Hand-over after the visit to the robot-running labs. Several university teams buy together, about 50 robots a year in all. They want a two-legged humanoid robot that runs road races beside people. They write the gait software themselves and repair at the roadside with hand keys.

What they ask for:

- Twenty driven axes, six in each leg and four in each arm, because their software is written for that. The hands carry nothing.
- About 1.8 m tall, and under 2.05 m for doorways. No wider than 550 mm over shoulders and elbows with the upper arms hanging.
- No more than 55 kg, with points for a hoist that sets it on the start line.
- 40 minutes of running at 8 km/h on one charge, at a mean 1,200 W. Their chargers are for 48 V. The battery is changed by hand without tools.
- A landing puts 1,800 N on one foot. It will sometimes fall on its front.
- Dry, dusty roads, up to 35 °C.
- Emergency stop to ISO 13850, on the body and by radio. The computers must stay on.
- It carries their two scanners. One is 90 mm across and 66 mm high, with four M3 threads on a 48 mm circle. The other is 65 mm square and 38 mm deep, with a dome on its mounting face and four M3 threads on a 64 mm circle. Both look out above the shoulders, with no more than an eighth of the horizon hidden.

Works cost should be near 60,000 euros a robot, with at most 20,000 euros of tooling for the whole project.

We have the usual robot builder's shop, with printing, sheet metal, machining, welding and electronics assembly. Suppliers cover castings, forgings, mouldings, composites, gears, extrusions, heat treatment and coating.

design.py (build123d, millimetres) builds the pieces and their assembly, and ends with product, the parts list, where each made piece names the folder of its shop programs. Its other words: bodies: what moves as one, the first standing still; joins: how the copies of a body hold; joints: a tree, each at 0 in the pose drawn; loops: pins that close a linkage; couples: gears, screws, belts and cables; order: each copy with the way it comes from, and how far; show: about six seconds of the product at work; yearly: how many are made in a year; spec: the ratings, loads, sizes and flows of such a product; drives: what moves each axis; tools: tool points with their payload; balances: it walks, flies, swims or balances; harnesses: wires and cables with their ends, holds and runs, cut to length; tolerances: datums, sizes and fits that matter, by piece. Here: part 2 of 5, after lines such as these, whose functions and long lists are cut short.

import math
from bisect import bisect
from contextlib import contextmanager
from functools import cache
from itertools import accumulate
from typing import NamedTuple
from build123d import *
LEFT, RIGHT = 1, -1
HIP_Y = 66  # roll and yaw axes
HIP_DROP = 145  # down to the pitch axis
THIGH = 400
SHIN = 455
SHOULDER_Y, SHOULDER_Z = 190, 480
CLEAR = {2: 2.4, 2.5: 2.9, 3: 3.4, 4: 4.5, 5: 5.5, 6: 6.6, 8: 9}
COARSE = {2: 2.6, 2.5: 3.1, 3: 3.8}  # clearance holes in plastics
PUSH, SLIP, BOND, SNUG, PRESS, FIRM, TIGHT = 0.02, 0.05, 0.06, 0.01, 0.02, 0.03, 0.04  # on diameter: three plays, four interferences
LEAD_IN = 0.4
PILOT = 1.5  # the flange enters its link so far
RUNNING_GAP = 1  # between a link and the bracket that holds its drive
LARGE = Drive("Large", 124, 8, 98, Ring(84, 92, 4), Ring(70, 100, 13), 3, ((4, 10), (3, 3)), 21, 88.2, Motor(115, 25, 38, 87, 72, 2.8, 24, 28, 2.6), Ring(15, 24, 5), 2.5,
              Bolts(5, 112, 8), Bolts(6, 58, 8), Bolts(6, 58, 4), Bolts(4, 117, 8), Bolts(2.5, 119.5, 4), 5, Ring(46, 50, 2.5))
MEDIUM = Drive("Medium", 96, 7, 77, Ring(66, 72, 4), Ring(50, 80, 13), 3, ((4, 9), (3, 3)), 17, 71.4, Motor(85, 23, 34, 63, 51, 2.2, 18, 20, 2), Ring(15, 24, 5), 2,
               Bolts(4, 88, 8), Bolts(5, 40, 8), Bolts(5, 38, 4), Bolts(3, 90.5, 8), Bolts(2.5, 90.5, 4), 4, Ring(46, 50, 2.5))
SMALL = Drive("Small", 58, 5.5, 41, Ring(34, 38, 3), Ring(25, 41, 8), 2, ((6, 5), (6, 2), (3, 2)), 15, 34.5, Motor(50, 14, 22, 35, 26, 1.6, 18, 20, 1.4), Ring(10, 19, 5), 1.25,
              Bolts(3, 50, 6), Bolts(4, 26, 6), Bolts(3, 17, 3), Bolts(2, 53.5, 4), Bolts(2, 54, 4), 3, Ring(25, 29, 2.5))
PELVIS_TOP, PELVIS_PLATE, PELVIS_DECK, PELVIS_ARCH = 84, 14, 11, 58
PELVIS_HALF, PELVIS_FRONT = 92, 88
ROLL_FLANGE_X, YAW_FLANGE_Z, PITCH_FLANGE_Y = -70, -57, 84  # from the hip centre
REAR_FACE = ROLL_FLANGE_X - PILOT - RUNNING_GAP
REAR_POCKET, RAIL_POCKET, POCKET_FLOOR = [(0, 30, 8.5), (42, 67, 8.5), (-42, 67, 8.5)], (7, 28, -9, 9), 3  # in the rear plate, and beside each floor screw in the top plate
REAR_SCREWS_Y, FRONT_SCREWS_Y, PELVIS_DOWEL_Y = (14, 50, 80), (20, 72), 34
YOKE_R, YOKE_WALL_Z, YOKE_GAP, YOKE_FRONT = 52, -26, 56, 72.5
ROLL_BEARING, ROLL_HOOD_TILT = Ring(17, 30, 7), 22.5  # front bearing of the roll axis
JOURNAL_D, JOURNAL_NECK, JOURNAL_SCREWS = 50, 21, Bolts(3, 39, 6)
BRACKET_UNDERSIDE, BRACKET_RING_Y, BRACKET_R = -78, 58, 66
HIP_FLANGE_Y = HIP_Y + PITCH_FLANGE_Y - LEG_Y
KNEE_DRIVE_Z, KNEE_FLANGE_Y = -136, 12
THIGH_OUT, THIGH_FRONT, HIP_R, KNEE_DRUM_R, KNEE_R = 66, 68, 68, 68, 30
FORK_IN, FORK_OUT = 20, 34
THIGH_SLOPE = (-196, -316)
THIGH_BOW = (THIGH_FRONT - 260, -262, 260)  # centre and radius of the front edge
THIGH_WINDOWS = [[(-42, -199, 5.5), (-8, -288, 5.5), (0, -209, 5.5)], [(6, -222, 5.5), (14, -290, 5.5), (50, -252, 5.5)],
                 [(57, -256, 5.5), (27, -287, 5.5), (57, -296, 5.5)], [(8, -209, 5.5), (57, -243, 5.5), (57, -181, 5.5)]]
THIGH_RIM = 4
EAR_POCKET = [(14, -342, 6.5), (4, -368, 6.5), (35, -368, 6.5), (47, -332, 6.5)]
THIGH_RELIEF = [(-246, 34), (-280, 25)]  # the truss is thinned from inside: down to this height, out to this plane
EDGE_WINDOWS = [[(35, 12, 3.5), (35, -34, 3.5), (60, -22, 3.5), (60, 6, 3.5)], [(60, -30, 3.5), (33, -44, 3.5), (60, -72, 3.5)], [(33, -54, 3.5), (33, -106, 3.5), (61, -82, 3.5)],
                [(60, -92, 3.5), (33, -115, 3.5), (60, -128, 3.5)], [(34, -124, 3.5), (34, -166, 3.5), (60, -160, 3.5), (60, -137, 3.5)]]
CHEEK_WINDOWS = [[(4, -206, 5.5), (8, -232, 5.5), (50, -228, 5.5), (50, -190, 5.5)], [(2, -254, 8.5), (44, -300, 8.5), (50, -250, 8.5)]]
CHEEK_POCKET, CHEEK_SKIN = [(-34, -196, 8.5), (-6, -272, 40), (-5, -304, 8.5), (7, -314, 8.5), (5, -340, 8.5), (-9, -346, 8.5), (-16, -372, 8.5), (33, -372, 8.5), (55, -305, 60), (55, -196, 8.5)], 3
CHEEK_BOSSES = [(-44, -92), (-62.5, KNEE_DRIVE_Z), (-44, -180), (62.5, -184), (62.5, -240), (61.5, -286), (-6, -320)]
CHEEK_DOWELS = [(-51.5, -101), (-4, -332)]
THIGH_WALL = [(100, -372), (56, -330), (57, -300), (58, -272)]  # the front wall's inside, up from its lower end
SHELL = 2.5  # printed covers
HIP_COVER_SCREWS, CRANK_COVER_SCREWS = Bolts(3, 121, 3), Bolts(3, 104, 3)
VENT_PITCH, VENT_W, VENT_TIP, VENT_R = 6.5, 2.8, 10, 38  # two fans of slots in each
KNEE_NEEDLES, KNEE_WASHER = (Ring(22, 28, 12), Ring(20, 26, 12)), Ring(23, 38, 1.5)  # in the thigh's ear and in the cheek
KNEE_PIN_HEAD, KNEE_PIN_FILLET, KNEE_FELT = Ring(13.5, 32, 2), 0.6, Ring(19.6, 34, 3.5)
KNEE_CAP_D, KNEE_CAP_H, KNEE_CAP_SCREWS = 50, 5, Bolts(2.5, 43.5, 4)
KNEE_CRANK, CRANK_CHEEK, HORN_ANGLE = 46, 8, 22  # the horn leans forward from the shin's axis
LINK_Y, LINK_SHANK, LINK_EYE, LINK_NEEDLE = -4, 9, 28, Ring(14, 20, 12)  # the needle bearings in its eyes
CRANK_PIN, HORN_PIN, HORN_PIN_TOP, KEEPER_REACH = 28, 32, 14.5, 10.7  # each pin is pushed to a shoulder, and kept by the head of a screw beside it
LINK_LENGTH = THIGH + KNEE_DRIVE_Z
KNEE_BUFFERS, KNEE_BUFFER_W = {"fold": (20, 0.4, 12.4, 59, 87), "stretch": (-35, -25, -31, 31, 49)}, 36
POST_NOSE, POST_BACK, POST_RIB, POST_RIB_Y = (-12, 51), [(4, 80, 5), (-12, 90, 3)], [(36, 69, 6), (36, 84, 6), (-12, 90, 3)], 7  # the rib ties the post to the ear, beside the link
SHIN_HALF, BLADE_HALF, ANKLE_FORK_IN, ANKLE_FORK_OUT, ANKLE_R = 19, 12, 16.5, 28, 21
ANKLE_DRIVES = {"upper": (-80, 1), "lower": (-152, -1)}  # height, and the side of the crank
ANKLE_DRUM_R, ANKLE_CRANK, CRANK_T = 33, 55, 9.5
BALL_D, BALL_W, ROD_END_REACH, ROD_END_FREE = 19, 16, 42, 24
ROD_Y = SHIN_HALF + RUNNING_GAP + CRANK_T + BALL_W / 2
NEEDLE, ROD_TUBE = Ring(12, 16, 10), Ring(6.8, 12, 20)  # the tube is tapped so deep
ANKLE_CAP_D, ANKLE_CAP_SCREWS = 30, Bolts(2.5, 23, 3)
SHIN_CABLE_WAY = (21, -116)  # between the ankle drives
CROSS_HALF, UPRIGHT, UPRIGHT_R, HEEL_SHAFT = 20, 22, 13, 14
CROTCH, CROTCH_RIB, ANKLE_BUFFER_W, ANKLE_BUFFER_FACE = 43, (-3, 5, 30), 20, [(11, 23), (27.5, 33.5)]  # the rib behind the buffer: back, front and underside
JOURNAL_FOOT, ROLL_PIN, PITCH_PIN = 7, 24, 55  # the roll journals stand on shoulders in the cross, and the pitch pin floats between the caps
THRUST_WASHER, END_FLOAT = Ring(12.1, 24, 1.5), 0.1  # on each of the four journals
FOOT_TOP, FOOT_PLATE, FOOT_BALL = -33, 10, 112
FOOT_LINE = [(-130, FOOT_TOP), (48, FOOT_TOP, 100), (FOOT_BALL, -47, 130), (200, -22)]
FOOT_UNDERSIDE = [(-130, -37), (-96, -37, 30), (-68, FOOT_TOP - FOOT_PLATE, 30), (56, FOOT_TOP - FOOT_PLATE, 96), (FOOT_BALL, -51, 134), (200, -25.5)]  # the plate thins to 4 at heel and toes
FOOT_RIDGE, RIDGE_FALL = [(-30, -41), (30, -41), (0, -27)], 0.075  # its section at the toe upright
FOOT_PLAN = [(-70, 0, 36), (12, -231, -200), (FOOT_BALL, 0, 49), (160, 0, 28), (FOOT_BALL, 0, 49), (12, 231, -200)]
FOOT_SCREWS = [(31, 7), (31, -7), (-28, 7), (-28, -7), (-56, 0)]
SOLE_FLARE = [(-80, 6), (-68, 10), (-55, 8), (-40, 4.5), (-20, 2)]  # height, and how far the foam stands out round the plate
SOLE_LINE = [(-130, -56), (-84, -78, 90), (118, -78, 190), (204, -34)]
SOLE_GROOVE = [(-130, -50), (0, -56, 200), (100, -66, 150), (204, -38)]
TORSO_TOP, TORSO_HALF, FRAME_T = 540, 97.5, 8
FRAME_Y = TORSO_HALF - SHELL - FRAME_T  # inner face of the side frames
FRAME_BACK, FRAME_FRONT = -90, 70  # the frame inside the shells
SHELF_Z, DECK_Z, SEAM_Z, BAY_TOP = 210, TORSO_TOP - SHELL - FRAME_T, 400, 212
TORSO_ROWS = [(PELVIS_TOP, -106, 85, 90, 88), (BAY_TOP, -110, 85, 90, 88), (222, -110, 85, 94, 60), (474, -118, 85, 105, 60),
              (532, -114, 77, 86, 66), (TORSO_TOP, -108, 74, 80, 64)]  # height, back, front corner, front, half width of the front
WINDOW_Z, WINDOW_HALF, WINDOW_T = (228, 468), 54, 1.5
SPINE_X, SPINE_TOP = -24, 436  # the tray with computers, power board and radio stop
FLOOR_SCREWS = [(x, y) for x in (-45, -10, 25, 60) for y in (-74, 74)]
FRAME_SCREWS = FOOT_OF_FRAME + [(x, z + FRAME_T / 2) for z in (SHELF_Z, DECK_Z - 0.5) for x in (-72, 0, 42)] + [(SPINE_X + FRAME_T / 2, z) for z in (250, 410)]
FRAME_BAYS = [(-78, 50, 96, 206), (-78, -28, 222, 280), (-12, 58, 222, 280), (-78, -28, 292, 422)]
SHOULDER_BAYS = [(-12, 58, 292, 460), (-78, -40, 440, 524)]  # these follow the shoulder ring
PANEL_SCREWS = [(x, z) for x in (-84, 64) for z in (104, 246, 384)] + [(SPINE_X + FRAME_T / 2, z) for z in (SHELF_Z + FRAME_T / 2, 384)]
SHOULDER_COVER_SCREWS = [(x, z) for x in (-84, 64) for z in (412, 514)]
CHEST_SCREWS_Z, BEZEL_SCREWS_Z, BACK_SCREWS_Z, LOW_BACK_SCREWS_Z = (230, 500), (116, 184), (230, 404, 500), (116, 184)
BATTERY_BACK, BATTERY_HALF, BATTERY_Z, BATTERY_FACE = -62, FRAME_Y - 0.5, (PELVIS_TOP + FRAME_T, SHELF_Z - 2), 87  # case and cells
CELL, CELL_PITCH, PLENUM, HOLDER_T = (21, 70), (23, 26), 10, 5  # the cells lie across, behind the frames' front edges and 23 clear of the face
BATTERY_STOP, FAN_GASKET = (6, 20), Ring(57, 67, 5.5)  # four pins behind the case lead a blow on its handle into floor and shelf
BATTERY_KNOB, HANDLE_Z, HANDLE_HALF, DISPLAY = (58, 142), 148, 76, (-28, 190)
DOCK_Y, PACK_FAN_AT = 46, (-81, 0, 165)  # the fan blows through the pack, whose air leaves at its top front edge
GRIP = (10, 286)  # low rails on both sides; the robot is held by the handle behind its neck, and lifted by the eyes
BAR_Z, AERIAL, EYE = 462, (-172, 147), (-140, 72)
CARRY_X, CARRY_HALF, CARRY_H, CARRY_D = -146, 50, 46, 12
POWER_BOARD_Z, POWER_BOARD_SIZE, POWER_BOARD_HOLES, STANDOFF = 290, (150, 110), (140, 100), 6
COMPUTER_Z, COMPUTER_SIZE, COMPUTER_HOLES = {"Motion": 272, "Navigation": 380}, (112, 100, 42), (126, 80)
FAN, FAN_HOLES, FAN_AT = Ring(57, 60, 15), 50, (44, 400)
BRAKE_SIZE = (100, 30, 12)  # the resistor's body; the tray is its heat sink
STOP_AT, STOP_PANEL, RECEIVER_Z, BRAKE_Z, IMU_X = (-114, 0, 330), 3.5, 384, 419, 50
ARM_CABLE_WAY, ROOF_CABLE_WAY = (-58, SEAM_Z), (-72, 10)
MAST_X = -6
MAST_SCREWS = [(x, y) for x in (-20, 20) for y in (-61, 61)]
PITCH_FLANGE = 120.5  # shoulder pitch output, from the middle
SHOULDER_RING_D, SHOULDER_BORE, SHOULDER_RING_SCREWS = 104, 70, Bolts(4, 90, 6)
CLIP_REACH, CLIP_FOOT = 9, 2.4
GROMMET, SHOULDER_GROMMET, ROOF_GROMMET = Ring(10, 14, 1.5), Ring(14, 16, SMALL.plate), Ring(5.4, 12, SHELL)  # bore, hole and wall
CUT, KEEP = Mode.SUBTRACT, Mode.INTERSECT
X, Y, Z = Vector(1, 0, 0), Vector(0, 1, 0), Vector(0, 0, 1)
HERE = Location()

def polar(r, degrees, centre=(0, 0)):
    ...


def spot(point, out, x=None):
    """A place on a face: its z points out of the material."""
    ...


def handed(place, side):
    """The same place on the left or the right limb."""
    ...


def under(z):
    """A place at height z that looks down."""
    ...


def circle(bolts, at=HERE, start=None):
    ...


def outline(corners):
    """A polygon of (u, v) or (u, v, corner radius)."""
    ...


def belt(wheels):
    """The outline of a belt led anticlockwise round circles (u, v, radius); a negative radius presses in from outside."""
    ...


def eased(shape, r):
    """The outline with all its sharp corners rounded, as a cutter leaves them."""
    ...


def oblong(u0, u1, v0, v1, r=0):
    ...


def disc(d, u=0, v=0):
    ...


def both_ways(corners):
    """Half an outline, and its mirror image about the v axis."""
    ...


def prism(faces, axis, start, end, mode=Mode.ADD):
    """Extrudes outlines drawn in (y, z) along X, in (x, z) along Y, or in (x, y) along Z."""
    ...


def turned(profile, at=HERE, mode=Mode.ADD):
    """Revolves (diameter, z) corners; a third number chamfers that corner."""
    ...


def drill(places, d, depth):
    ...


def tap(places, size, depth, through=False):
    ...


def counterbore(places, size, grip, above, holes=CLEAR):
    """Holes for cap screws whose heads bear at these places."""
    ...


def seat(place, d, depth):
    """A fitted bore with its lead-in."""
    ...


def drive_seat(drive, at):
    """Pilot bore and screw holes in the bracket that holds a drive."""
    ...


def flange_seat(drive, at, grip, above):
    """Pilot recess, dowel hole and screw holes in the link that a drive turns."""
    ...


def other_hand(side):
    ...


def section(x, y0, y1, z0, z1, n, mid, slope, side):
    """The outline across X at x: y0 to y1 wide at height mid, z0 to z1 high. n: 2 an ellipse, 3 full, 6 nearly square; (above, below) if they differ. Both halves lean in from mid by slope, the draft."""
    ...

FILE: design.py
def rounded(s, depth, how):
    """Rows that close the end s over depth: a "dome", a barrel about "y" or "z" (which narrows at its tip, for draft), or "flat" with an edge of that radius."""
    x, y0, y1, z0, z1, n, mid = s
    y, out = (y0 + y1) / 2, []
    for f in (0.12, 0.2, 0.3, 0.4, 0.5, 0.6, 0.7, 0.8, 0.87, 0.93, 0.97, 0.99, 1):
        fy, fz = {"dome": (f, f), "y": (1, f), "z": (f, 1 - (1 - f) ** 4 * 1.3), "flat": (1, 1)}[how]
        edge = abs(depth) * (1 - f) * (how == "flat")
        out.append((x + depth * (1 - math.sqrt(1 - f * f)), y + (y0 - y) * fy + edge, y + (y1 - y) * fy - edge, mid + (z0 - mid) * fz + edge, mid + (z1 - mid) * fz - edge, n, mid))
    return out


def even(rows):
    """Rows at even steps, on curves that pass through the given ones and never overshoot them: a loft through uneven sections bulges."""
    flat = [(*r[:5], *(r[5] if isinstance(r[5], tuple) else (r[5], r[5])), r[6]) for r in rows]
    steps = [math.hypot(b[0] - a[0], max(abs(v - u) for u, v in zip(a[1:5], b[1:5]))) for a, b in zip(flat, flat[1:])]
    rates = [[(v - u) / h for u, v in zip(a, b)] for a, b, h in zip(flat, flat[1:], steps)]
    slopes = [rates[0], *([2 * p * q / (p + q) if p * q > 0 else 0 for p, q in zip(a, b)] for a, b in zip(rates, rates[1:])), rates[-1]]
    out, count = [], min(max(round(sum(steps) / 15), 20), 40)
    for i in range(count):
        s, k = i * sum(steps) / (count - 1), 0
        while k < len(steps) - 1 and s > steps[k]:
            s, k = s - steps[k], k + 1
        t, h = s / steps[k], steps[k]
        r = [(1 + 2 * t) * (1 - t) ** 2 * a + t * (1 - t) ** 2 * h * p + t * t * (3 - 2 * t) * b + t * t * (t - 1) * h * q for a, b, p, q in zip(flat[k], flat[k + 1], slopes[k], slopes[k + 1])]
        out.append((*r[:5], (r[5], r[6]), r[7]))
    return out


def laid(rows, wall, start, end, past):
    rows = [(*r[:5], r[5] if len(r) > 5 else 2.5, r[6] if len(r) > 6 else (r[3] + r[4]) / 2) for r in rows]
    if wall:
        slope = lambda k, i: (rows[min(k + 1, len(rows) - 1)][i] - rows[max(k - 1, 0)][i]) / (rows[min(k + 1, len(rows) - 1)][0] - rows[max(k - 1, 0)][0])
        rows = [(r[0], *(r[i] + wall * math.hypot(1, slope(k, i)) * (1 if i % 2 else -1) for i in range(1, 5)), *r[5:]) for k, r in enumerate(rows)]
    for way, how in ((1, start), (-1, end)):
        first, rest = (rows[0], rows[1:]) if way > 0 else (rows[-1], rows[-2::-1])
        first = (first[0] + way * (wall if how else -past * bool(wall)), *first[1:])
        rows = ((rounded(first, way * max(how[0] - wall, 1), how[1]) if how else [first]) + rest)[::way]
    return even(rows)


def body(rows, wall=0.0, start=None, end=None, side=0, past=1.0, draft=1.5, at=Plane.XY):
    """A smooth solid along X through rows (x, y0, y1, z0, z1, n, mid); n and mid may be left off; mid = z0 (a flat bottom) is for solid bodies with square or dome ends only.
    start, end: (depth, "dome", "y", "z" or "flat") closes that end inside the first or last x, round or with an edge radius, and the next row lies further in than depth; None cuts it square and leaves it open.
    With wall: the room inside, which runs past an open end. side: 1 or -1 gives only what lies above or below mid; a room then reaches 1 past it, so that a half shell is the one less the other. at: where X, Y and Z lie."""
    rows = [(*r[:6], r[6] - side * bool(wall)) for r in laid(rows, wall, start, end, past)]
    near = [(rows[max(k - 1, 0)], rows[min(k + 1, len(rows) - 1)]) for k in range(len(rows))]
    steep = [min(math.hypot(1, max(abs(b[1] - a[1]), abs(b[2] - a[2])) / (b[0] - a[0])), 4) for a, b in near]
    return Solid.make_loft([at * section(*r, math.tan(math.radians(draft)) * s, side) for r, s in zip(rows, steep)])


def make_cable_clip(size):
    """The screw is on the z axis, the cable runs along y."""
    with BuildPart() as clip:
        prism(disc(size.od, CLIP_REACH, size.od / 2), Y, -size.width / 2, size.width / 2)
        prism(outline([(-4.5, -size.width / 2, 3), (CLIP_REACH, -size.width / 2), (CLIP_REACH, size.width / 2), (-4.5, size.width / 2, 3)]), Z, 0, CLIP_FOOT)
        prism(disc(size.bore, CLIP_REACH, size.od / 2), Y, -size.width, size.width, CUT)
        drill([Pos(0, 0, CLIP_FOOT)], CLEAR[3], CLIP_FOOT)
    return clip.part


def make_rod_end():
    """The ball's bore lies along z, the stud along x."""
    with BuildPart() as eye:
        turned([(0, -4), (26, -4, 1), (26, 4, 1), (0, 4)])
        turned([(0, 11), (7.6, 11), (7.6, 16), (8, 17), (8, ROD_END_REACH, 0.9), (0, ROD_END_REACH)], spot((0, 0, 0), X))
        Sphere(BALL_D / 2 + 0.03, mode=CUT)
    return eye.part


def make_rod_end_ball():
    with BuildPart() as ball:
        Sphere(BALL_D / 2)
        Box(BALL_D + 1, BALL_D + 1, BALL_W, mode=KEEP)
        Cylinder(4.05, BALL_W, mode=CUT)
    return ball.part


# ---------------------------------------------------------------- Pelvis

ROLL_DRIVE = spot((ROLL_FLANGE_X, 0, 0), X)
ROLL_SEATS = {side: ROLL_DRIVE * Rot(0, 0, side * ROLL_HOOD_TILT) for side in (LEFT, RIGHT)}
YAW_DRIVE = spot((0, 0, YAW_FLANGE_Z), -Z, Y)
PITCH_DRIVE = spot((0, PITCH_FLANGE_Y, -HIP_DROP), Y, -Z)
HIPS = [Pos(0, side * HIP_Y) for side in (LEFT, RIGHT)]
JOINT_Z = PELVIS_TOP - 8
FRONT_X = PELVIS_FRONT - PELVIS_PLATE / 2
REAR_SCREWS = [spot((REAR_FACE - 8, side * y, JOINT_Z), -X) for y in REAR_SCREWS_Y for side in (LEFT, RIGHT)]
FRONT_SCREWS = [Pos(FRONT_X, side * y, PELVIS_ARCH + 18) for y in FRONT_SCREWS_Y for side in (LEFT, RIGHT)]
REAR_DOWELS = [spot((REAR_FACE, side * PELVIS_DOWEL_Y, JOINT_Z), X) for side in (LEFT, RIGHT)]
FRONT_DOWELS = [Pos(FRONT_X, side * (PELVIS_DOWEL_Y + 12), PELVIS_ARCH) for side in (LEFT, RIGHT)]
JOURNAL = spot((PELVIS_FRONT - 3, 0, 0), X)
PELVIS_CLIP = spot((REAR_FACE - PELVIS_PLATE, 65, 69), -X, Z)
YAW_STOPS = [spot((x, 0, YAW_FLANGE_Z + PILOT + RUNNING_GAP), -Z) for x in (-58, 58)]  # the pitch bracket meets these pins 3 degrees past its range
YOKE_CLIP = spot((-65, -45, -42), -Y, X)


def sunk(places, depth):
    return [p * Pos(0, 0, -depth) for p in places]


def flipped(places):
    return [p * under(0) for p in places]


def make_pelvis_rear():
    r = LARGE.od / 2 + 4
    with BuildPart() as plate:
        prism(belt([(-HIP_Y, 0, r), (0, -62, -20), (HIP_Y, 0, r), (PELVIS_HALF - 6, PELVIS_TOP - 6, 6), (6 - PELVIS_HALF, PELVIS_TOP - 6, 6)]), X, REAR_FACE - PELVIS_PLATE, REAR_FACE)
        for hip, place in zip(HIPS, ROLL_SEATS.values()):
            drill([hip * spot((REAR_FACE - PELVIS_PLATE, 0, 0), -X)], LARGE.od + 1, PELVIS_PLATE - LARGE.plate)
            drive_seat(LARGE, hip * place)
        prism(outline(REAR_POCKET), X, REAR_FACE - PELVIS_PLATE + POCKET_FLOOR, REAR_FACE, CUT)
        counterbore(REAR_SCREWS, 6, 8, 6)
        drill(REAR_DOWELS, 5 - PRESS, PELVIS_PLATE)
        tap([handed(PELVIS_CLIP, side) for side in (LEFT, RIGHT)], 3, 6.5)
    return plate.part


def make_pelvis_top():
    with BuildPart() as plate:
        prism(outline([(REAR_FACE, -PELVIS_HALF), (PELVIS_FRONT + 2, -PELVIS_HALF, 4), (PELVIS_FRONT + 2, PELVIS_HALF, 4), (REAR_FACE, PELVIS_HALF)]), Z, PELVIS_ARCH, PELVIS_TOP)
        prism(outline([(-100, 0), (PELVIS_FRONT - PELVIS_PLATE, 0), (PELVIS_FRONT - PELVIS_PLATE, PELVIS_TOP - PELVIS_DECK), (REAR_FACE + 19, PELVIS_TOP - PELVIS_DECK),
                       (REAR_FACE + 19, JOINT_Z - 7), (-100, JOINT_Z - 7)]), Y, -PELVIS_HALF, PELVIS_HALF, CUT)
        prism(oblong(REAR_FACE + 20, 68, -64, 64, 12), Z, PELVIS_ARCH, PELVIS_TOP, CUT)
        prism([Pos(x, y + math.copysign(2, y)) * oblong(*RAIL_POCKET, 8.5) for x, y in FLOOR_SCREWS[:-2]], Z, PELVIS_TOP - PELVIS_DECK + POCKET_FLOOR, PELVIS_TOP, CUT)
        tap(sunk(REAR_SCREWS, 8), 6, 14)
        counterbore(FRONT_SCREWS, 6, 18, 8)
        drill(flipped(REAR_DOWELS + FRONT_DOWELS), 5.1, 7)
        tap([Pos(*p, PELVIS_TOP) for p in FLOOR_SCREWS], 6, PELVIS_DECK, through=True)
    return plate.part


def make_pelvis_front():
    with BuildPart() as plate:
        prism(belt([(-HIP_Y, 0, 30), (0, -86, -64), (HIP_Y, 0, 30), (PELVIS_HALF, PELVIS_ARCH, 0), (-PELVIS_HALF, PELVIS_ARCH, 0)]), X, PELVIS_FRONT - PELVIS_PLATE, PELVIS_FRONT)
        prism([outline([(-34, -18, 5.5), (34, -18, 5.5), (0, 34, 5.5)])] + [outline([(s * 6, 40, 5.5), (s * 33, 0, 5.5), (s * 54, 40, 5.5)]) for s in (1, -1)], X, PELVIS_FRONT - 10, PELVIS_FRONT, CUT)
        prism(disc(22, 0, 0), X, 0, PELVIS_FRONT, CUT)
        for hip in HIPS:
            drill(sunk([hip * JOURNAL], -3), JOURNAL_D + 1, 3)
            seat(hip * JOURNAL, JOURNAL_NECK, PELVIS_PLATE)
            tap(circle(JOURNAL_SCREWS, hip * JOURNAL), 3, PELVIS_PLATE, through=True)
        tap(sunk(FRONT_SCREWS, 18), 6, 14)
        drill(FRONT_DOWELS, 5 - PRESS, 7)
    return plate.part


def make_roll_journal():
    """Its bearing floats on it, because the roll drive's bearing locates the yoke."""
    shoulder, fit = YOKE_FRONT + 0.5 - JOURNAL.position.X, ROLL_BEARING.bore - SNUG
    end = shoulder - ROLL_BEARING.width - 1
    with BuildPart() as journal:
        turned([(11, 3, 1), (JOURNAL_D, 3, 0.6), (JOURNAL_D, 0), (JOURNAL_NECK - SLIP, 0), (JOURNAL_NECK - SLIP, shoulder), (fit, shoulder),
                (fit, end, LEAD_IN), (11, end)])
        drill(circle(JOURNAL_SCREWS, Pos(0, 0, 3)), CLEAR[3], 3)
    return journal.part


def make_roll_yoke():
    back, floor, ear = ROLL_FLANGE_X - PILOT, YAW_FLANGE_Z + PILOT + RUNNING_GAP, LARGE.seal.bore / 2 + 3
    with BuildPart() as yoke:
        prism(outline([(back, -ear), (-48, -ear, 12), (-28, -YOKE_R, 20), (22, -YOKE_R, 40), (YOKE_GAP, -20, 12), (YOKE_FRONT, -20),
                       (YOKE_FRONT, 20), (YOKE_GAP, 20, 12), (22, YOKE_R, 40), (-28, YOKE_R, 20), (-48, ear, 12), (back, ear)]), Z, floor, YOKE_WALL_Z)
        prism(outline([(-ear, floor), (ear, floor), (ear, ear, ear), (-ear, ear, ear)]), X, back, -YOKE_GAP)
        prism(outline([(-20, floor), (20, floor), (20, 20, 20), (-20, 20, 20)]), X, YOKE_GAP, YOKE_FRONT)
        prism(disc(MEDIUM.od + 1), Z, floor + MEDIUM.plate, 0, CUT)
        drive_seat(MEDIUM, YAW_DRIVE)
        flange_seat(LARGE, ROLL_DRIVE, 8, YOKE_FRONT - back)  # the driver reaches the lower screws through the front
        seat(spot((YOKE_FRONT, 0, 0), X), ROLL_BEARING.od - PRESS, ROLL_BEARING.width)
        prism(disc(ROLL_BEARING.od - 4), X, YOKE_GAP, YOKE_FRONT, CUT)
        prism(disc(40), X, back, -YOKE_GAP, CUT)
        drill(YAW_STOPS, 8 - PRESS, 16)
        tap([handed(YOKE_CLIP, side) for side in (LEFT, RIGHT)], 3, 6.5)
    return yoke.part


def make_pitch_bracket():
    top, out = YAW_FLANGE_Z + PILOT, PITCH_FLANGE_Y - PILOT - RUNNING_GAP
    with BuildPart() as bracket:
        prism(outline([(-38, -38, 38), (38, -38, 38), (38, out), (-38, out)]), Z, BRACKET_UNDERSIDE, top)
        prism(belt([(0, -HIP_DROP, BRACKET_R), (58, BRACKET_UNDERSIDE, -20), (38, top, 0), (-38, top, 0), (-58, BRACKET_UNDERSIDE, -20)]), Y, BRACKET_RING_Y, out)
        prism(outline([(42, top), (out, top - 16), (out, top)]), X, -BRACKET_R, BRACKET_R, CUT)
        prism([oblong(x - 8, x + 8, 44, 70, 5.5) for x in (-23, 0, 23)], Z, top - 17, top, CUT)
        prism(disc(LARGE.od + 1, 0, -HIP_DROP), Y, BRACKET_RING_Y, out - LARGE.plate, CUT)
        prism(disc(25), Z, BRACKET_UNDERSIDE, top, CUT)
        drive_seat(LARGE, PITCH_DRIVE)
        flange_seat(MEDIUM, YAW_DRIVE, 15, 6)
    return bracket.part


# ---------------------------------------------------------------- Thigh and knee

HIP_FLANGE = spot((0, HIP_FLANGE_Y, 0), Y)
KNEE_SEAT = spot((0, KNEE_FLANGE_Y, KNEE_DRIVE_Z), -Y, Z - X)  # the hood points up and back
KNEE_FACES = [spot((0, way * FORK_OUT, -THIGH), Y * way) for way in (1, -1)]
HIP_COVER = spot((0, THIGH_OUT, 0), Y, Z)
CRANK_COVER = spot((0, -FORK_OUT, KNEE_DRIVE_Z), -Y, Z)
CHEEK_SCREWS = [spot((x, -FORK_IN - 8, z), -Y) for x, z in CHEEK_BOSSES]
CHEEK_PINS = [spot((x, -FORK_IN, z), -Y) for x, z in CHEEK_DOWELS]
THIGH_CLIP = spot((-KNEE_DRUM_R, 44, -76), -X, Z)
KNEE_CLIP = spot((38, FORK_OUT, -338), Y, -X)
HORN = polar(KNEE_CRANK, 90 - HORN_ANGLE)
CRANK_HUB, CRANK_TOP = (KNEE_FLANGE_Y - LINK_Y + way * (LINK_NEEDLE.width / 2 + 0.5) + cheek for way, cheek in ((-1, 0), (1, CRANK_CHEEK)))
CRANK_EYE, HORN_EYE = Pos(KNEE_CRANK, 0, CRANK_TOP) * Rot(0, 0, 96), spot((HORN[0], HORN_PIN_TOP, HORN[1]), Y, -Z)
KEEPER = Pos(KEEPER_REACH, 0)


def stop_post(corners):
    """Its outline: the two buffers' seats, and these corners between them."""
    fold, stretch = ([polar(along, tilt + 90, polar(back, tilt)) for along in (start - 3, end + 2)] for tilt, _, back, start, end in KNEE_BUFFERS.values())
    return Pos(0, -THIGH) * outline([stretch[0], (*stretch[1], 5.5), *corners, fold[1], (*fold[0], 5.5), POST_NOSE])


def make_knee_buffer(end):
    tilt, *sides = KNEE_BUFFERS[end]
    with BuildPart() as buffer:
        prism(Rot(0, 0, tilt) * oblong(*sides), Y, -KNEE_BUFFER_W / 2, KNEE_BUFFER_W / 2)
    return buffer.part


def make_thigh(side):
    drum, knee, heel = (0, KNEE_DRIVE_Z, KNEE_DRUM_R), (0, -THIGH, KNEE_R), (-6.5, -285, 8)
    web, hollow, wall = KNEE_FLANGE_Y + PILOT + RUNNING_GAP, 2 * (HIP_R - THIGH_RIM), THIGH_WALL[-1][0]
    drums = [disc(2 * HIP_R), disc(2 * KNEE_DRUM_R, 0, KNEE_DRIVE_Z)]
    plan = belt([(0, 0, HIP_R), drum, heel, (16, -306, -10), (-48, -312, -62), knee, THIGH_BOW])
    with BuildPart() as thigh:
        prism(plan, Y, -FORK_IN, THIGH_OUT)
        prism(outline([(THIGH_OUT, 0), (THIGH_OUT, THIGH_SLOPE[0], 60), (FORK_OUT, THIGH_SLOPE[1], 60), (FORK_OUT, -2 * THIGH), (2 * THIGH_OUT, -2 * THIGH), (2 * THIGH_OUT, 0)]), X, -100, 100, CUT)
        chamfer([e for e in thigh.edges() if e.bounding_box().min.Y > FORK_OUT - 1 and not (e.geom_type == GeomType.LINE and abs(e.tangent_at().X) > 0.9999)], 2)
        prism(oblong(-100, 100, KNEE_DRIVE_Z, 100) - drums[1], Y, -FORK_IN, HIP_FLANGE_Y - PILOT, CUT)
        # room for crank and link, open at the back and toward the knee
        room = disc(hollow, 0, KNEE_DRIVE_Z) + outline([(-100, -196), (-100, -480), (100, -480), *THIGH_WALL, (wall, KNEE_DRIVE_Z), (-20, -160), (-45, -182)])
        prism(eased(room - belt([(*CHEEK_BOSSES[0], 6), (*CHEEK_DOWELS[0], 6)]) - [disc(12, *p) for p in CHEEK_BOSSES[1:3]], 6.5), Y, -FORK_IN, web, CUT)
        prism(eased(outline([(-100, -272), (-100, -480), (100, -480), *THIGH_WALL]), 6.5), Y, web, FORK_IN, CUT)
        for z, y in THIGH_RELIEF:
            prism(eased(outline([(-100, z), (wall - 1, z), (wall - 1, -190), (30, -206), (-100, -206)]), 8.5), Y, web, y, CUT)
        prism(outline(EAR_POCKET), Y, FORK_IN, FORK_OUT - 6, CUT)
        prism((stop_post(POST_RIB) & plan).face(), Y, SHIN_HALF, FORK_IN)
        prism(stop_post(POST_RIB), Y, POST_RIB_Y, SHIN_HALF)
        prism(stop_post(POST_BACK), Y, -FORK_IN, POST_RIB_Y)
        prism(oblong(-15, 15, -THIGH, -312, 15), X, 40, 100, CUT)  # the link shows through the front
        # outer side
        prism(eased(disc(hollow) - [disc(10, *polar(HIP_COVER_SCREWS.circle / 2, a)) for a in (90, 210, 330)], 8.5), Y, HIP_FLANGE_Y + 10, THIGH_OUT, CUT)
        prism(disc(hollow, 0, KNEE_DRIVE_Z), Y, web + LARGE.plate, THIGH_OUT, CUT)
        prism([outline(w) for w in THIGH_WINDOWS] + [disc(36)], Y, web - 1, THIGH_OUT, CUT)
        prism([belt([(way * 32, KNEE_DRIVE_Z / 2, 5.5), *[(0, KNEE_DRIVE_Z, -HIP_R), (way * 58, -90, 5.5), (way * 58, -46, 5.5), (0, 0, -HIP_R)][::way]]) for way in (1, -1)], Y, HIP_FLANGE_Y + 3, THIGH_OUT, CUT)
        prism(disc(110) - disc(76), Y, HIP_FLANGE_Y + 5, THIGH_OUT, CUT)
        prism([outline(w) for w in EDGE_WINDOWS], X, 50, 100, CUT)
        flange_seat(LARGE, HIP_FLANGE, 8, 2)
        drive_seat(LARGE, KNEE_SEAT)
        for y in (SHIN_HALF, FORK_OUT - KNEE_WASHER.width):  # this ear alone locates the shin, between two thrust washers
            prism(disc(KNEE_WASHER.od + 0.2, 0, -THIGH), Y, y, y + KNEE_WASHER.width, CUT)
        seat(KNEE_FACES[0] * Pos(0, 0, -KNEE_WASHER.width), KNEE_NEEDLES[0].od - TIGHT, KNEE_NEEDLES[0].width)
        tap(circle(KNEE_CAP_SCREWS, KNEE_FACES[0]), KNEE_CAP_SCREWS.size, 6)
        tap(circle(HIP_COVER_SCREWS, HIP_COVER, 0), 3, 6.5)
        tap(sunk(CHEEK_SCREWS, 8), 4, 9.5)
        drill(CHEEK_PINS, 4 - PRESS, 6)
        tap([THIGH_CLIP, KNEE_CLIP], 3, 7, through=True)
        other_hand(side)
    return thigh.part


def make_thigh_cheek(side):
    with BuildPart() as cheek:
        prism(belt([(0, KNEE_DRIVE_Z, KNEE_DRUM_R), (-164, -306, -150), (0, -THIGH, KNEE_R), THIGH_BOW]), Y, -FORK_OUT, -FORK_IN)
        chamfer(cheek.faces().sort_by(Axis.Y)[0].edges(), 1)
        prism(outline(CHEEK_POCKET), Y, CHEEK_SKIN - FORK_OUT, -FORK_IN, CUT)
        prism([outline(w) for w in CHEEK_WINDOWS] + [disc(94, 0, KNEE_DRIVE_Z)], Y, -FORK_OUT, -FORK_IN, CUT)
        prism(disc(112, 0, KNEE_DRIVE_Z), Y, -FORK_OUT + 6, -FORK_IN, CUT)
        seat(KNEE_FACES[1], KNEE_NEEDLES[1].od - TIGHT, KNEE_NEEDLES[1].width + 0.5)
        drill(KNEE_FACES[1:], KNEE_NEEDLES[1].bore + 1, FORK_OUT - FORK_IN)
        tap(circle(KNEE_CAP_SCREWS, KNEE_FACES[1]), KNEE_CAP_SCREWS.size, 6)
        counterbore(CHEEK_SCREWS, 4, 8, 6)
        drill(flipped(CHEEK_PINS), 4 + PUSH, FORK_OUT - FORK_IN)
        tap(circle(CRANK_COVER_SCREWS, CRANK_COVER, 0), 3, 6, through=True)
        other_hand(side)
    return cheek.part


def make_vented_cover(d, screws, turn):
    slot = lambda u: oblong(u - VENT_W / 2, u + VENT_W / 2, VENT_TIP + abs(u) / 2, math.sqrt(VENT_R ** 2 - u ** 2), VENT_W / 2)
    with BuildPart() as cover:
        turned([(0, 0), (d, 0), (d, SHELL, 1.5), (0, SHELL)])
        prism(disc(92) - disc(88) + Rot(0, 0, turn) * oblong(-45, 45, -1, 1), Z, -3, 0)  # ribs
        prism([Rot(0, 0, turn + fan) * slot(VENT_PITCH * k) for fan in (0, 180) for k in range(-4, 5)], Z, 0, SHELL, CUT)
        drill(circle(screws, Pos(0, 0, SHELL), 0), COARSE[3], SHELL)
    return cover.part


def make_hip_cover():
    return make_vented_cover(131, HIP_COVER_SCREWS, 45)


def make_crank_cover():
    return make_vented_cover(131, CRANK_COVER_SCREWS, -20)


def link_pin_seat(eye, length, thread):
    seat(eye, LINK_NEEDLE.bore + PUSH, length)
    drill([eye], 10.5, length + 4)
    tap([eye * KEEPER], 5, thread, through=True)


def make_knee_crank(side):
    """On the drive's flange; the link's eye lies between the disc and a bridged cheek."""
    tip, bridge = (KNEE_CRANK, 0, 13), (KNEE_CRANK - 3, 23, 10)
    with BuildPart() as crank:
        prism(belt([(0, 0, 45), tip, bridge]), Z, -PILOT, CRANK_HUB)
        prism(belt([bridge, tip]), Z, CRANK_HUB, CRANK_TOP)
        prism(oblong(0, 100, -20, LINK_EYE / 2 + 0.7), Z, CRANK_HUB, CRANK_TOP - CRANK_CHEEK, CUT)
        prism(disc(40), Z, -PILOT, CRANK_HUB, CUT)
        link_pin_seat(CRANK_EYE, CRANK_PIN, CRANK_CHEEK)
        flange_seat(LARGE, HERE, CRANK_HUB - 6, 6)
        other_hand(side)
    return crank.part


def make_knee_link():
    """From the crank pin down to the shin's horn; it bows forward round the knee pin. It pulls 6.6 kN in a landing, and 17 kN with the straight leg blocked."""
    half, eyes = LINK_NEEDLE.width / 2, [disc(LINK_EYE), disc(LINK_EYE, 0, -LINK_LENGTH)]
    with BuildPart() as link:
        shank = outline([(-5.5, 0), (-5.5, 120 - LINK_LENGTH), (-2.5, 40 - LINK_LENGTH), (-7, -LINK_LENGTH), (7, -LINK_LENGTH), (12, 36 - LINK_LENGTH), (5.5, 110 - LINK_LENGTH), (5.5, 0)])
        prism(eased(shank + eyes, 20), Y, -LINK_SHANK / 2, LINK_SHANK / 2)
        prism(eyes, Y, -half, half)
        for z in (0, -LINK_LENGTH):
            seat(spot((0, half, z), Y), LINK_NEEDLE.od - PRESS, LINK_NEEDLE.width)
    return link.part


def make_knee_pin(stock=0):
    """Pressed into the shin up to its shoulder. Both needle bearings run on its hardened skin, and the inner one floats. stock: left for grinding."""
    (outer, inner), head = (needle.bore + 2 * stock for needle in KNEE_NEEDLES), KNEE_PIN_HEAD
    end, neck, shoulder = FORK_OUT + head.width, FORK_OUT + END_FLOAT - stock, SHIN_HALF - stock
    with BuildPart() as pin:
        turned([(head.bore, -end, LEAD_IN), (inner, -end, 1 + stock), (inner, shoulder), (outer, shoulder, 0.3), (outer, neck), (head.od, neck), (head.od, end, LEAD_IN), (head.bore, end, LEAD_IN)])
        fillet(pin.edges().filter_by(GeomType.CIRCLE).sort_by_distance((outer / 2, 0, neck))[0], KNEE_PIN_FILLET)
    return pin.part


def make_knee_cap():
    with BuildPart() as cap:
        turned([(GROMMET.od, KNEE_CAP_H), (KNEE_CAP_D, KNEE_CAP_H, 0.6), (KNEE_CAP_D, 0), (KNEE_FELT.od, 0), (KNEE_FELT.od, KNEE_FELT.width), (GROMMET.od, KNEE_FELT.width)])
        drill(circle(KNEE_CAP_SCREWS, Pos(0, 0, KNEE_CAP_H)), CLEAR[KNEE_CAP_SCREWS.size], KNEE_CAP_H)
    return cap.part


# ---------------------------------------------------------------- Shin, ankle and foot

ANKLE_SEATS = {name: spot((0, way * (SHIN_HALF + RUNNING_GAP + PILOT), z), Y * way, -X) for name, (z, way) in ANKLE_DRIVES.items()}
ANKLE_FACES = [spot((0, way * ANKLE_FORK_OUT, -SHIN), Y * way, Z) for way in (1, -1)]
CROSS_SIZE = [room - THRUST_WASHER.width - END_FLOAT for room in (CROSS_HALF + 0.2, ANKLE_FORK_IN)]
FOOT_SCREW_PLACES = [Pos(*p) * under(FOOT_TOP - FOOT_PLATE) for p in FOOT_SCREWS]


def make_shin(side):
    upper, lower = (z for z, _ in ANKLE_DRIVES.values())
    with BuildPart() as shin:
        prism(belt([(*HORN, 13), (0, 0, 24), (-48, -32, -30), (0, upper, ANKLE_DRUM_R), (0, lower, ANKLE_DRUM_R), (-127, -206, -100), (0, -SHIN, ANKLE_R),
                    (0, lower, ANKLE_DRUM_R), (0, upper, ANKLE_DRUM_R)]), Y, -ANKLE_FORK_OUT, ANKLE_FORK_OUT)
        prism(outline(both_ways([(SHIN_HALF, 80), (SHIN_HALF, -196, 60), (BLADE_HALF, -240, 60), (BLADE_HALF, -372, 30), (ANKLE_FORK_OUT, -408, 30), (ANKLE_FORK_OUT, -500)])), X, -50, 50, KEEP)
        for start, end, top in ((-50, CROTCH_RIB[0], CROTCH), CROTCH_RIB, (CROTCH_RIB[1], 50, CROTCH)):
            prism(oblong(-ANKLE_FORK_IN, ANKLE_FORK_IN, -SHIN - 50, top - SHIN, 6.5), X, start, end, CUT)
        prism(oblong(LINK_Y - 6.5, LINK_Y + 6.5, -26, 100, 6.4), X, -50, 19, CUT)  # the knee link swings in here
        prism(oblong(LINK_Y - 6.5, LINK_Y + 6.5, 22, 100, 6.4), X, 0, 50, CUT)
        for low, high, floor in ((-278, -200, 19), (-362, -284, 19), (-405, -368, 17)):  # the blade is a channel, open at the back
            prism(oblong(-8.5, 8.5, low, high, 6.5), X, -50, floor, CUT)
        for place in ANKLE_SEATS.values():
            drill([place * Pos(0, 0, SMALL.front)], SMALL.od + 1, 2 * SHIN_HALF)
            drive_seat(SMALL, place)
        seat(spot((0, SHIN_HALF, 0), Y), KNEE_NEEDLES[1].bore - FIRM, 2 * SHIN_HALF)
        prism(belt([(*HORN, 15), (HORN[0], HORN[1] - KEEPER_REACH, 5.5)]), Y, HORN_PIN_TOP, SHIN_HALF, CUT)
        link_pin_seat(HORN_EYE, HORN_PIN, HORN_PIN_TOP - LINK_Y)
        prism([disc(14, *SHIN_CABLE_WAY), disc(14, -SHIN_CABLE_WAY[0], SHIN_CABLE_WAY[1]), disc(16, 14, -38)], Y, -SHIN_HALF, SHIN_HALF, CUT)
        for face in ANKLE_FACES:
            seat(face, NEEDLE.od - TIGHT, ANKLE_FORK_OUT)
            tap(circle(ANKLE_CAP_SCREWS, face), ANKLE_CAP_SCREWS.size, 7)
        other_hand(side)
    return shin.part


def make_ankle_buffer():
    """Rubber of 90 Shore A."""
    _, back, low = CROTCH_RIB
    with BuildPart() as buffer:
        prism(outline([(back, low), *ANKLE_BUFFER_FACE, (ANKLE_R + 1, CROTCH), (back, CROTCH)]), Y, -ANKLE_BUFFER_W / 2, ANKLE_BUFFER_W / 2)
    return buffer.part


def make_ankle_cap():
    with BuildPart() as cap:
        turned([(0, 2), (ANKLE_CAP_D, 2, 0.6), (ANKLE_CAP_D, 0), (0, 0)])
        drill(circle(ANKLE_CAP_SCREWS, Pos(0, 0, 2)), CLEAR[ANKLE_CAP_SCREWS.size], 2)
    return cap.part


def make_ankle_crank():
    with BuildPart() as crank:
        prism(belt([(0, 0, 21), (ANKLE_CRANK, 0, 8)]), Z, -PILOT, CRANK_T - PILOT)
        flange_seat(SMALL, HERE, 2.5, CRANK_T - PILOT - 2.5)
        tap([Pos(ANKLE_CRANK, 0, CRANK_T - PILOT)], 8, CRANK_T, through=True)
    return crank.part


def rod_length(name):
    return SHIN + ANKLE_DRIVES[name][0] - 2 * ROD_END_FREE


def make_ankle_rod(name):
    length = rod_length(name)
    with BuildPart() as rod:
        prism(disc(ROD_TUBE.od) - disc(ROD_TUBE.bore), Z, 0, length)
        tap([Pos(0, 0, length), under(0)], 8, ROD_TUBE.width, through=True)
    return rod.part


def make_ankle_cross():
    long, wide = CROSS_SIZE
    with BuildPart() as cross:
        prism(outline(both_ways([(11, -wide), (long, -10), (long, 10), (11, wide)])), Z, -10, 10)
        seat(spot((0, wide, 0), Y), NEEDLE.bore + PUSH, 2 * wide)
        for way in (1, -1):
            seat(spot((way * long, 0, 0), X * way), NEEDLE.bore - FIRM, long - JOURNAL_FOOT)
    return cross.part


def upright_outline(corner=UPRIGHT_R):
    return outline([(-UPRIGHT_R, FOOT_TOP), (UPRIGHT_R, FOOT_TOP), (UPRIGHT_R, UPRIGHT_R, corner), (-UPRIGHT_R, UPRIGHT_R, corner)])


def make_toe_upright():
    inner = CROSS_HALF + 0.2
    with BuildPart() as upright:
        prism(upright_outline(5), X, inner, inner + UPRIGHT)
        seat(spot((inner, 0, 0), -X), NEEDLE.od - TIGHT, NEEDLE.width + 1.3)
        tap(sunk(FOOT_SCREW_PLACES[:2], FOOT_PLATE), 5, 13.5)
    return upright.part


def make_heel_upright():
    inner = -CROSS_HALF - 0.2
    with BuildPart() as upright:
        prism(upright_outline(), X, -ANKLE_CRANK - 11, inner)
        seat(spot((inner, 0, 0), X), NEEDLE.od - TIGHT, NEEDLE.width + 1.3)
        seat(spot((-ANKLE_CRANK, UPRIGHT_R, 0), Y), HEEL_SHAFT - TIGHT, 2 * UPRIGHT_R)
        prism(disc(15, -42, -19), Y, -UPRIGHT_R, UPRIGHT_R, CUT)
        tap(sunk(FOOT_SCREW_PLACES[2:], FOOT_PLATE), 5, 13.5)
    return upright.part


def make_heel_shaft():
    half = ROD_Y - BALL_W / 2
    with BuildPart() as shaft:
        turned([(6.8, -half), (10.2, -half), (10.2, 1.5 - half), (HEEL_SHAFT, 8 - half), (HEEL_SHAFT, UPRIGHT_R), (HEEL_SHAFT + 3, UPRIGHT_R),
                (HEEL_SHAFT + 3, UPRIGHT_R + 2), (HEEL_SHAFT, half - 8), (10.2, half - 1.5), (10.2, half), (6.8, half)])
        tap([Pos(0, 0, half), under(-half)], 8, 14, through=True)
    return shaft.part


def countersink(places, size, grip):
    drill(places, CLEAR[size], grip)
    for place in places:
        turned([(0, 0), (2.24 * size, 0), (0, -1.12 * size)], place, CUT)


def foot_plan(more):
    return belt([(u, v, r + more) for u, v, r in FOOT_PLAN])


def above(line, drop):
    return Pos(0, -drop) * outline(line + [(200, 0), (-130, 0)])


def make_foot_plate():
    with BuildPart() as plate:
        prism(outline(FOOT_UNDERSIDE + FOOT_LINE[::-1]), Y, -60, 60)
        prism(foot_plan(0), Z, -60, 0, KEEP)
        with BuildPart():  # a ridge stiffens the forefoot
            extrude(Plane.YZ.offset(CROSS_HALF + UPRIGHT + 0.7) * outline(FOOT_RIDGE), 150, dir=(1, 0, -RIDGE_FALL))
            prism(above(FOOT_LINE, 1), Y, -60, 60, KEEP)
        countersink(FOOT_SCREW_PLACES, 5, FOOT_PLATE)
    return plate.part

def make_sole():
    with BuildPart() as sole:
        loft([Pos(0, 0, z) * foot_plan(flare) for z, flare in SOLE_FLARE])
        prism(outline(SOLE_GROOVE + [(x, z + 3, *r) for x, z, *r in reversed(SOLE_GROOVE)]), Y, -70, 70, CUT)
        loft([Pos(0, 0, z) * foot_plan(flare - 1.5) for z, flare in SOLE_FLARE])
        prism(outline(SOLE_LINE + [(204, -100), (-130, -100)]), Y, -70, 70, CUT)
        prism(above(FOOT_LINE, 0.5), Y, -70, 70, CUT)
        with BuildPart(mode=CUT):
            prism(above(FOOT_UNDERSIDE, 0.05), Y, -70, 70)
            prism(foot_plan(0.5), Z, -60, 0, KEEP)
        prism([oblong(x, x + 4, -90, -74.5) for x in range(-80, 100, 22)], Y, -70, 70, CUT)  # tread
    return sole.part


# ---------------------------------------------------------------- Torso

FRAME_MID = FRAME_Y + FRAME_T / 2
BOTH = (LEFT, RIGHT)
SHOULDER_DRIVE = spot((0, PITCH_FLANGE, SHOULDER_Z), Y, -X)
RING_BASE = FRAME_Y + FRAME_T - PITCH_FLANGE
FRAME_SCREW_PLACES = [spot((x, FRAME_Y + 3.5, z), Y) for x, z in FRAME_SCREWS]
FLOOR_SCREW_PLACES = [Pos(*p, PELVIS_TOP + 2) for p in FLOOR_SCREWS]
BAR_SCREWS = [Pos(x, FRAME_MID, BAR_Z + FRAME_T) for x in (-132, -148)]
MAST = Pos(MAST_X, 0, DECK_Z + FRAME_T)
POWER_BOARD = spot((SPINE_X - STANDOFF, 0, POWER_BOARD_Z), -X, -Y)
COMPUTERS = {name: spot((SPINE_X + FRAME_T, 0, z), X, Y) for name, z in COMPUTER_Z.items()}
RECEIVER = spot((SPINE_X, 0, RECEIVER_Z), -X, -Y)
BRAKE = spot((SPINE_X, 0, BRAKE_Z), -X, -Y)
BRAKE_SCREWS = [Pos(way * (BRAKE_SIZE[0] / 2 + 5), 0, 3) for way in (-1, 1)]
IMU = spot((IMU_X, 0, SHELF_Z + FRAME_T), Z, Y)
DOCK = spot((BATTERY_BACK - 8, DOCK_Y, BATTERY_Z[0]), Z, Y)
BATTERY_PLUG = spot((BATTERY_BACK, DOCK_Y, BATTERY_Z[0] + 16), -X, Y)
FLOOR_STOPS, SHELF_STOPS = ([spot((BATTERY_BACK - BATTERY_STOP[0] / 2 - 0.3, side * (BATTERY_HALF - 5), z), out) for side in BOTH] for z, out in ((BATTERY_Z[0], Z), (SHELF_Z, -Z)))
PACK_BOARD = spot((45, -CELL[1] - 3, 180), X, Z)  # the gauge lead leaves the protection board here
WINDOW_TILT = Vector(TORSO_ROWS[3][0] - TORSO_ROWS[2][0], 0, TORSO_ROWS[2][3] - TORSO_ROWS[3][3]).normalized()
WINDOW = spot((TORSO_ROWS[2][3], 0, TORSO_ROWS[2][0]), WINDOW_TILT, Y) * Pos(0, -TORSO_ROWS[2][0], -WINDOW_T)
FANS = [spot((-104, side * FAN_AT[0], FAN_AT[1]), X, Y) for side in BOTH]
PACK_FAN = spot(PACK_FAN_AT, X, Y)
ROOF_HOLE = Pos(*ROOF_CABLE_WAY, TORSO_TOP)
CARRY_FEET = [Pos(0, side * CARRY_HALF) * under(0) for side in BOTH]
STOP_BUTTON = spot(STOP_AT, -X, Y)
FACE_SCREWS = [spot((BATTERY_FACE + 3, side * 80, z), X) for side in BOTH for z in (BATTERY_Z[0] + 6, BATTERY_Z[1] - 6)]
HANDLE = spot((BATTERY_FACE + 3, 0, HANDLE_Z), X, Y)
HANDLE_FEET = [Pos(side * (HANDLE_HALF - 10), 0) * under(0) for side in BOTH]
HANDLE_SCREWS = [HANDLE * foot * Pos(0, 0, 3) for foot in HANDLE_FEET]
GAUGE = spot((BATTERY_FACE + 3, *DISPLAY), X, Y)
GAUGE_SCREWS = [Pos(x, 5) for x in (-33, 33)]
KNOB = spot((BATTERY_KNOB[0], TORSO_HALF, BATTERY_KNOB[1]), Y)
GRIP_SCREWS = [spot((GRIP[0] + x, TORSO_HALF + 5, GRIP[1]), Y) for x in (-38, 38)]
LEG_CLIP = spot((FRAME_BACK + 6, FRAME_Y, 168), -Y)
ARM_CLIP = spot((ARM_CABLE_WAY[0] - CLIP_REACH, FRAME_Y, ARM_CABLE_WAY[1] + 30), -Y)


def corners(size, at=HERE):
    return [at * Pos(a * size[0] / 2, b * size[1] / 2) for a in (-1, 1) for b in (-1, 1)]


def ears(at, height=3):
    return [at * Pos(way * 24, 0, height) for way in (-1, 1)]


def side_screws(points):
    return [spot((x, TORSO_HALF, z), Y) for x, z in points]


def edge_screws(way, heights):
    """Screws that hold a front (1) or back (-1) shell to the edges of the side frames."""
    return [spot(((FRAME_FRONT if way > 0 else FRAME_BACK) + 10 * way, side * FRAME_MID, z), X * way) for z in heights for side in BOTH]


def frame_threads(low, high):
    tap([handed(p, side) for p in sunk(FRAME_SCREW_PLACES, 3.5) if low < p.position.Z < high for side in BOTH], 4, 10)


def make_side_frame(side):
    top = DECK_Z + FRAME_T
    with BuildPart() as frame:
        prism(outline([(FRAME_BACK, PELVIS_TOP), (FRAME_FRONT, PELVIS_TOP), (FRAME_FRONT, top), (FRAME_BACK, top), (FRAME_BACK, BAR_Z, 6.5), (-156, BAR_Z), (-156, BAR_Z - 16),
                       (FRAME_BACK, BAR_Z - 30, 6.5)]), Y, FRAME_Y, FRAME_Y + FRAME_T)
        prism([oblong(*bay, 8.5) for bay in FRAME_BAYS] + [disc(SHOULDER_BORE, 0, SHOULDER_Z)], Y, FRAME_Y, FRAME_Y + FRAME_T, CUT)
        prism([eased(oblong(*bay) - disc(SHOULDER_RING_D, 0, SHOULDER_Z), 3) for bay in SHOULDER_BAYS], Y, FRAME_Y, FRAME_Y + FRAME_T, CUT)
        counterbore(FRAME_SCREW_PLACES, 4, 3.5, 4.5)
        tap(sunk(side_screws(PANEL_SCREWS + SHOULDER_COVER_SCREWS), SHELL) + [ARM_CLIP, LEG_CLIP], 3, FRAME_T, through=True)
        tap(circle(SHOULDER_RING_SCREWS, SHOULDER_DRIVE * Pos(0, 0, RING_BASE), 0) + sunk(GRIP_SCREWS, 5 + SHELL), 4, FRAME_T, through=True)
        tap(sunk(edge_screws(1, CHEST_SCREWS_Z + BEZEL_SCREWS_Z) + edge_screws(-1, BACK_SCREWS_Z + LOW_BACK_SCREWS_Z), 10)[::2], 3, 7)
        tap(sunk(BAR_SCREWS, FRAME_T), 4, 9.5)
        tap(sunk([KNOB], SHELL), 4, FRAME_T, through=True)
        other_hand(side)
    return frame.part


def make_torso_floor():
    with BuildPart() as floor:
        prism(oblong(FRAME_BACK + 8, BATTERY_FACE - 1, -FRAME_Y, FRAME_Y), Z, PELVIS_TOP, BATTERY_Z[0])
        prism([oblong(x, x + 64, -64, 64, 10) for x in (-56, 14)], Z, PELVIS_TOP, BATTERY_Z[0], CUT)
        counterbore(FLOOR_SCREW_PLACES, 6, 2, 6)
        tap(ears(DOCK, 0), 3, FRAME_T, through=True)
        drill(FLOOR_STOPS, BATTERY_STOP[0] - PRESS, FRAME_T)
        frame_threads(PELVIS_TOP, BATTERY_Z[0])
    return floor.part


def make_torso_shelf():
    with BuildPart() as shelf:
        prism(oblong(FRAME_BACK + 8, FRAME_FRONT, -FRAME_Y, FRAME_Y), Z, SHELF_Z, SHELF_Z + FRAME_T)
        prism([oblong(-120, -28, -72, 72, 10), oblong(-12, 30, -72, 72, 10), oblong(38, 62, 36, 70, 6), oblong(38, 62, -70, -36, 6)], Z, SHELF_Z, SHELF_Z + FRAME_T, CUT)
        tap(ears(IMU, 0), 3, FRAME_T, through=True)
        drill(SHELF_STOPS, BATTERY_STOP[0] - PRESS, FRAME_T)
        frame_threads(SHELF_Z, SHELF_Z + FRAME_T)
    return shelf.part


def make_torso_deck():
    with BuildPart() as deck:
        prism(oblong(FRAME_BACK, FRAME_FRONT, -FRAME_Y, FRAME_Y), Z, DECK_Z, DECK_Z + FRAME_T)
        prism([oblong(-120, -44, -72, 72, 10), oblong(28, 62, -72, 72, 10), oblong(-36, 20, -48, 48, 10)], Z, DECK_Z, DECK_Z + FRAME_T, CUT)
        tap([MAST * Pos(*p) for p in MAST_SCREWS], 5, FRAME_T, through=True)
        frame_threads(DECK_Z, TORSO_TOP)
    return deck.part


def make_electronics_tray():
    with BuildPart() as tray:
        prism(oblong(-FRAME_Y, FRAME_Y, SHELF_Z + FRAME_T, SPINE_TOP), X, SPINE_X, SPINE_X + FRAME_T)
        prism([oblong(-54, 54, *z, 10) for z in ((228, 316), (332, 376))], X, SPINE_X, SPINE_X + FRAME_T, CUT)
        prism([oblong(y, y + 20, 256, 300, 8.5) for y in (-81, 61)] + [oblong(y, y + 20, 352, 398, 8.5) for y in (-81, 61)], X, SPINE_X, SPINE_X + FRAME_T, CUT)  # cable ways
        holes = corners(POWER_BOARD_HOLES, POWER_BOARD * Pos(0, 0, -STANDOFF)) + ears(RECEIVER, 0) + [p for at in COMPUTERS.values() for p in corners(COMPUTER_HOLES, at)]
        tap(holes + [BRAKE * p for p in sunk(BRAKE_SCREWS, 3)], 3, FRAME_T, through=True)
        frame_threads(SHELF_Z + FRAME_T, SPINE_TOP)
    return tray.part


@cache
def torso_skin(wall):
    sections = []
    for z, back, corner, front, half in TORSO_ROWS:
        y = TORSO_HALF - wall
        section = outline(both_ways([(half - wall / 3, wall - front, 4), (y, wall * 0.7 - corner, 4), (y, -back - wall, 12 - wall)]))
        sections.append(Pos(0, 0, z - wall * (z in (PELVIS_TOP, TORSO_TOP))) * Rot(0, 0, 90) * section.outer_wire())
    return Solid.make_loft(sections, ruled=True)


def torso_shell(x0, x1, z0, z1, y0=-2 * TORSO_HALF, screws=()):
    """The part of the torso's skin between these planes, with a pillar at each edge screw."""
    pillars = [Solid.make_cylinder(5.5, 50, Plane(p * Pos(0, 0, -10))) for p in screws]
    add(torso_skin(0))
    add(torso_skin(SHELL).cut(*pillars) if screws else torso_skin(SHELL), mode=CUT)
    prism(oblong(x0, x1, y0, 2 * TORSO_HALF), Z, z0, z1, KEEP)
    if screws:
        counterbore(screws, 3, 10, 40, COARSE)


def window_outline(play):
    low, high = WINDOW_Z
    return outline(both_ways([(WINDOW_HALF - 4 + play, low - play, 4), (WINDOW_HALF + play, low + 70, 60), (WINDOW_HALF + play, high + play, 4)]))
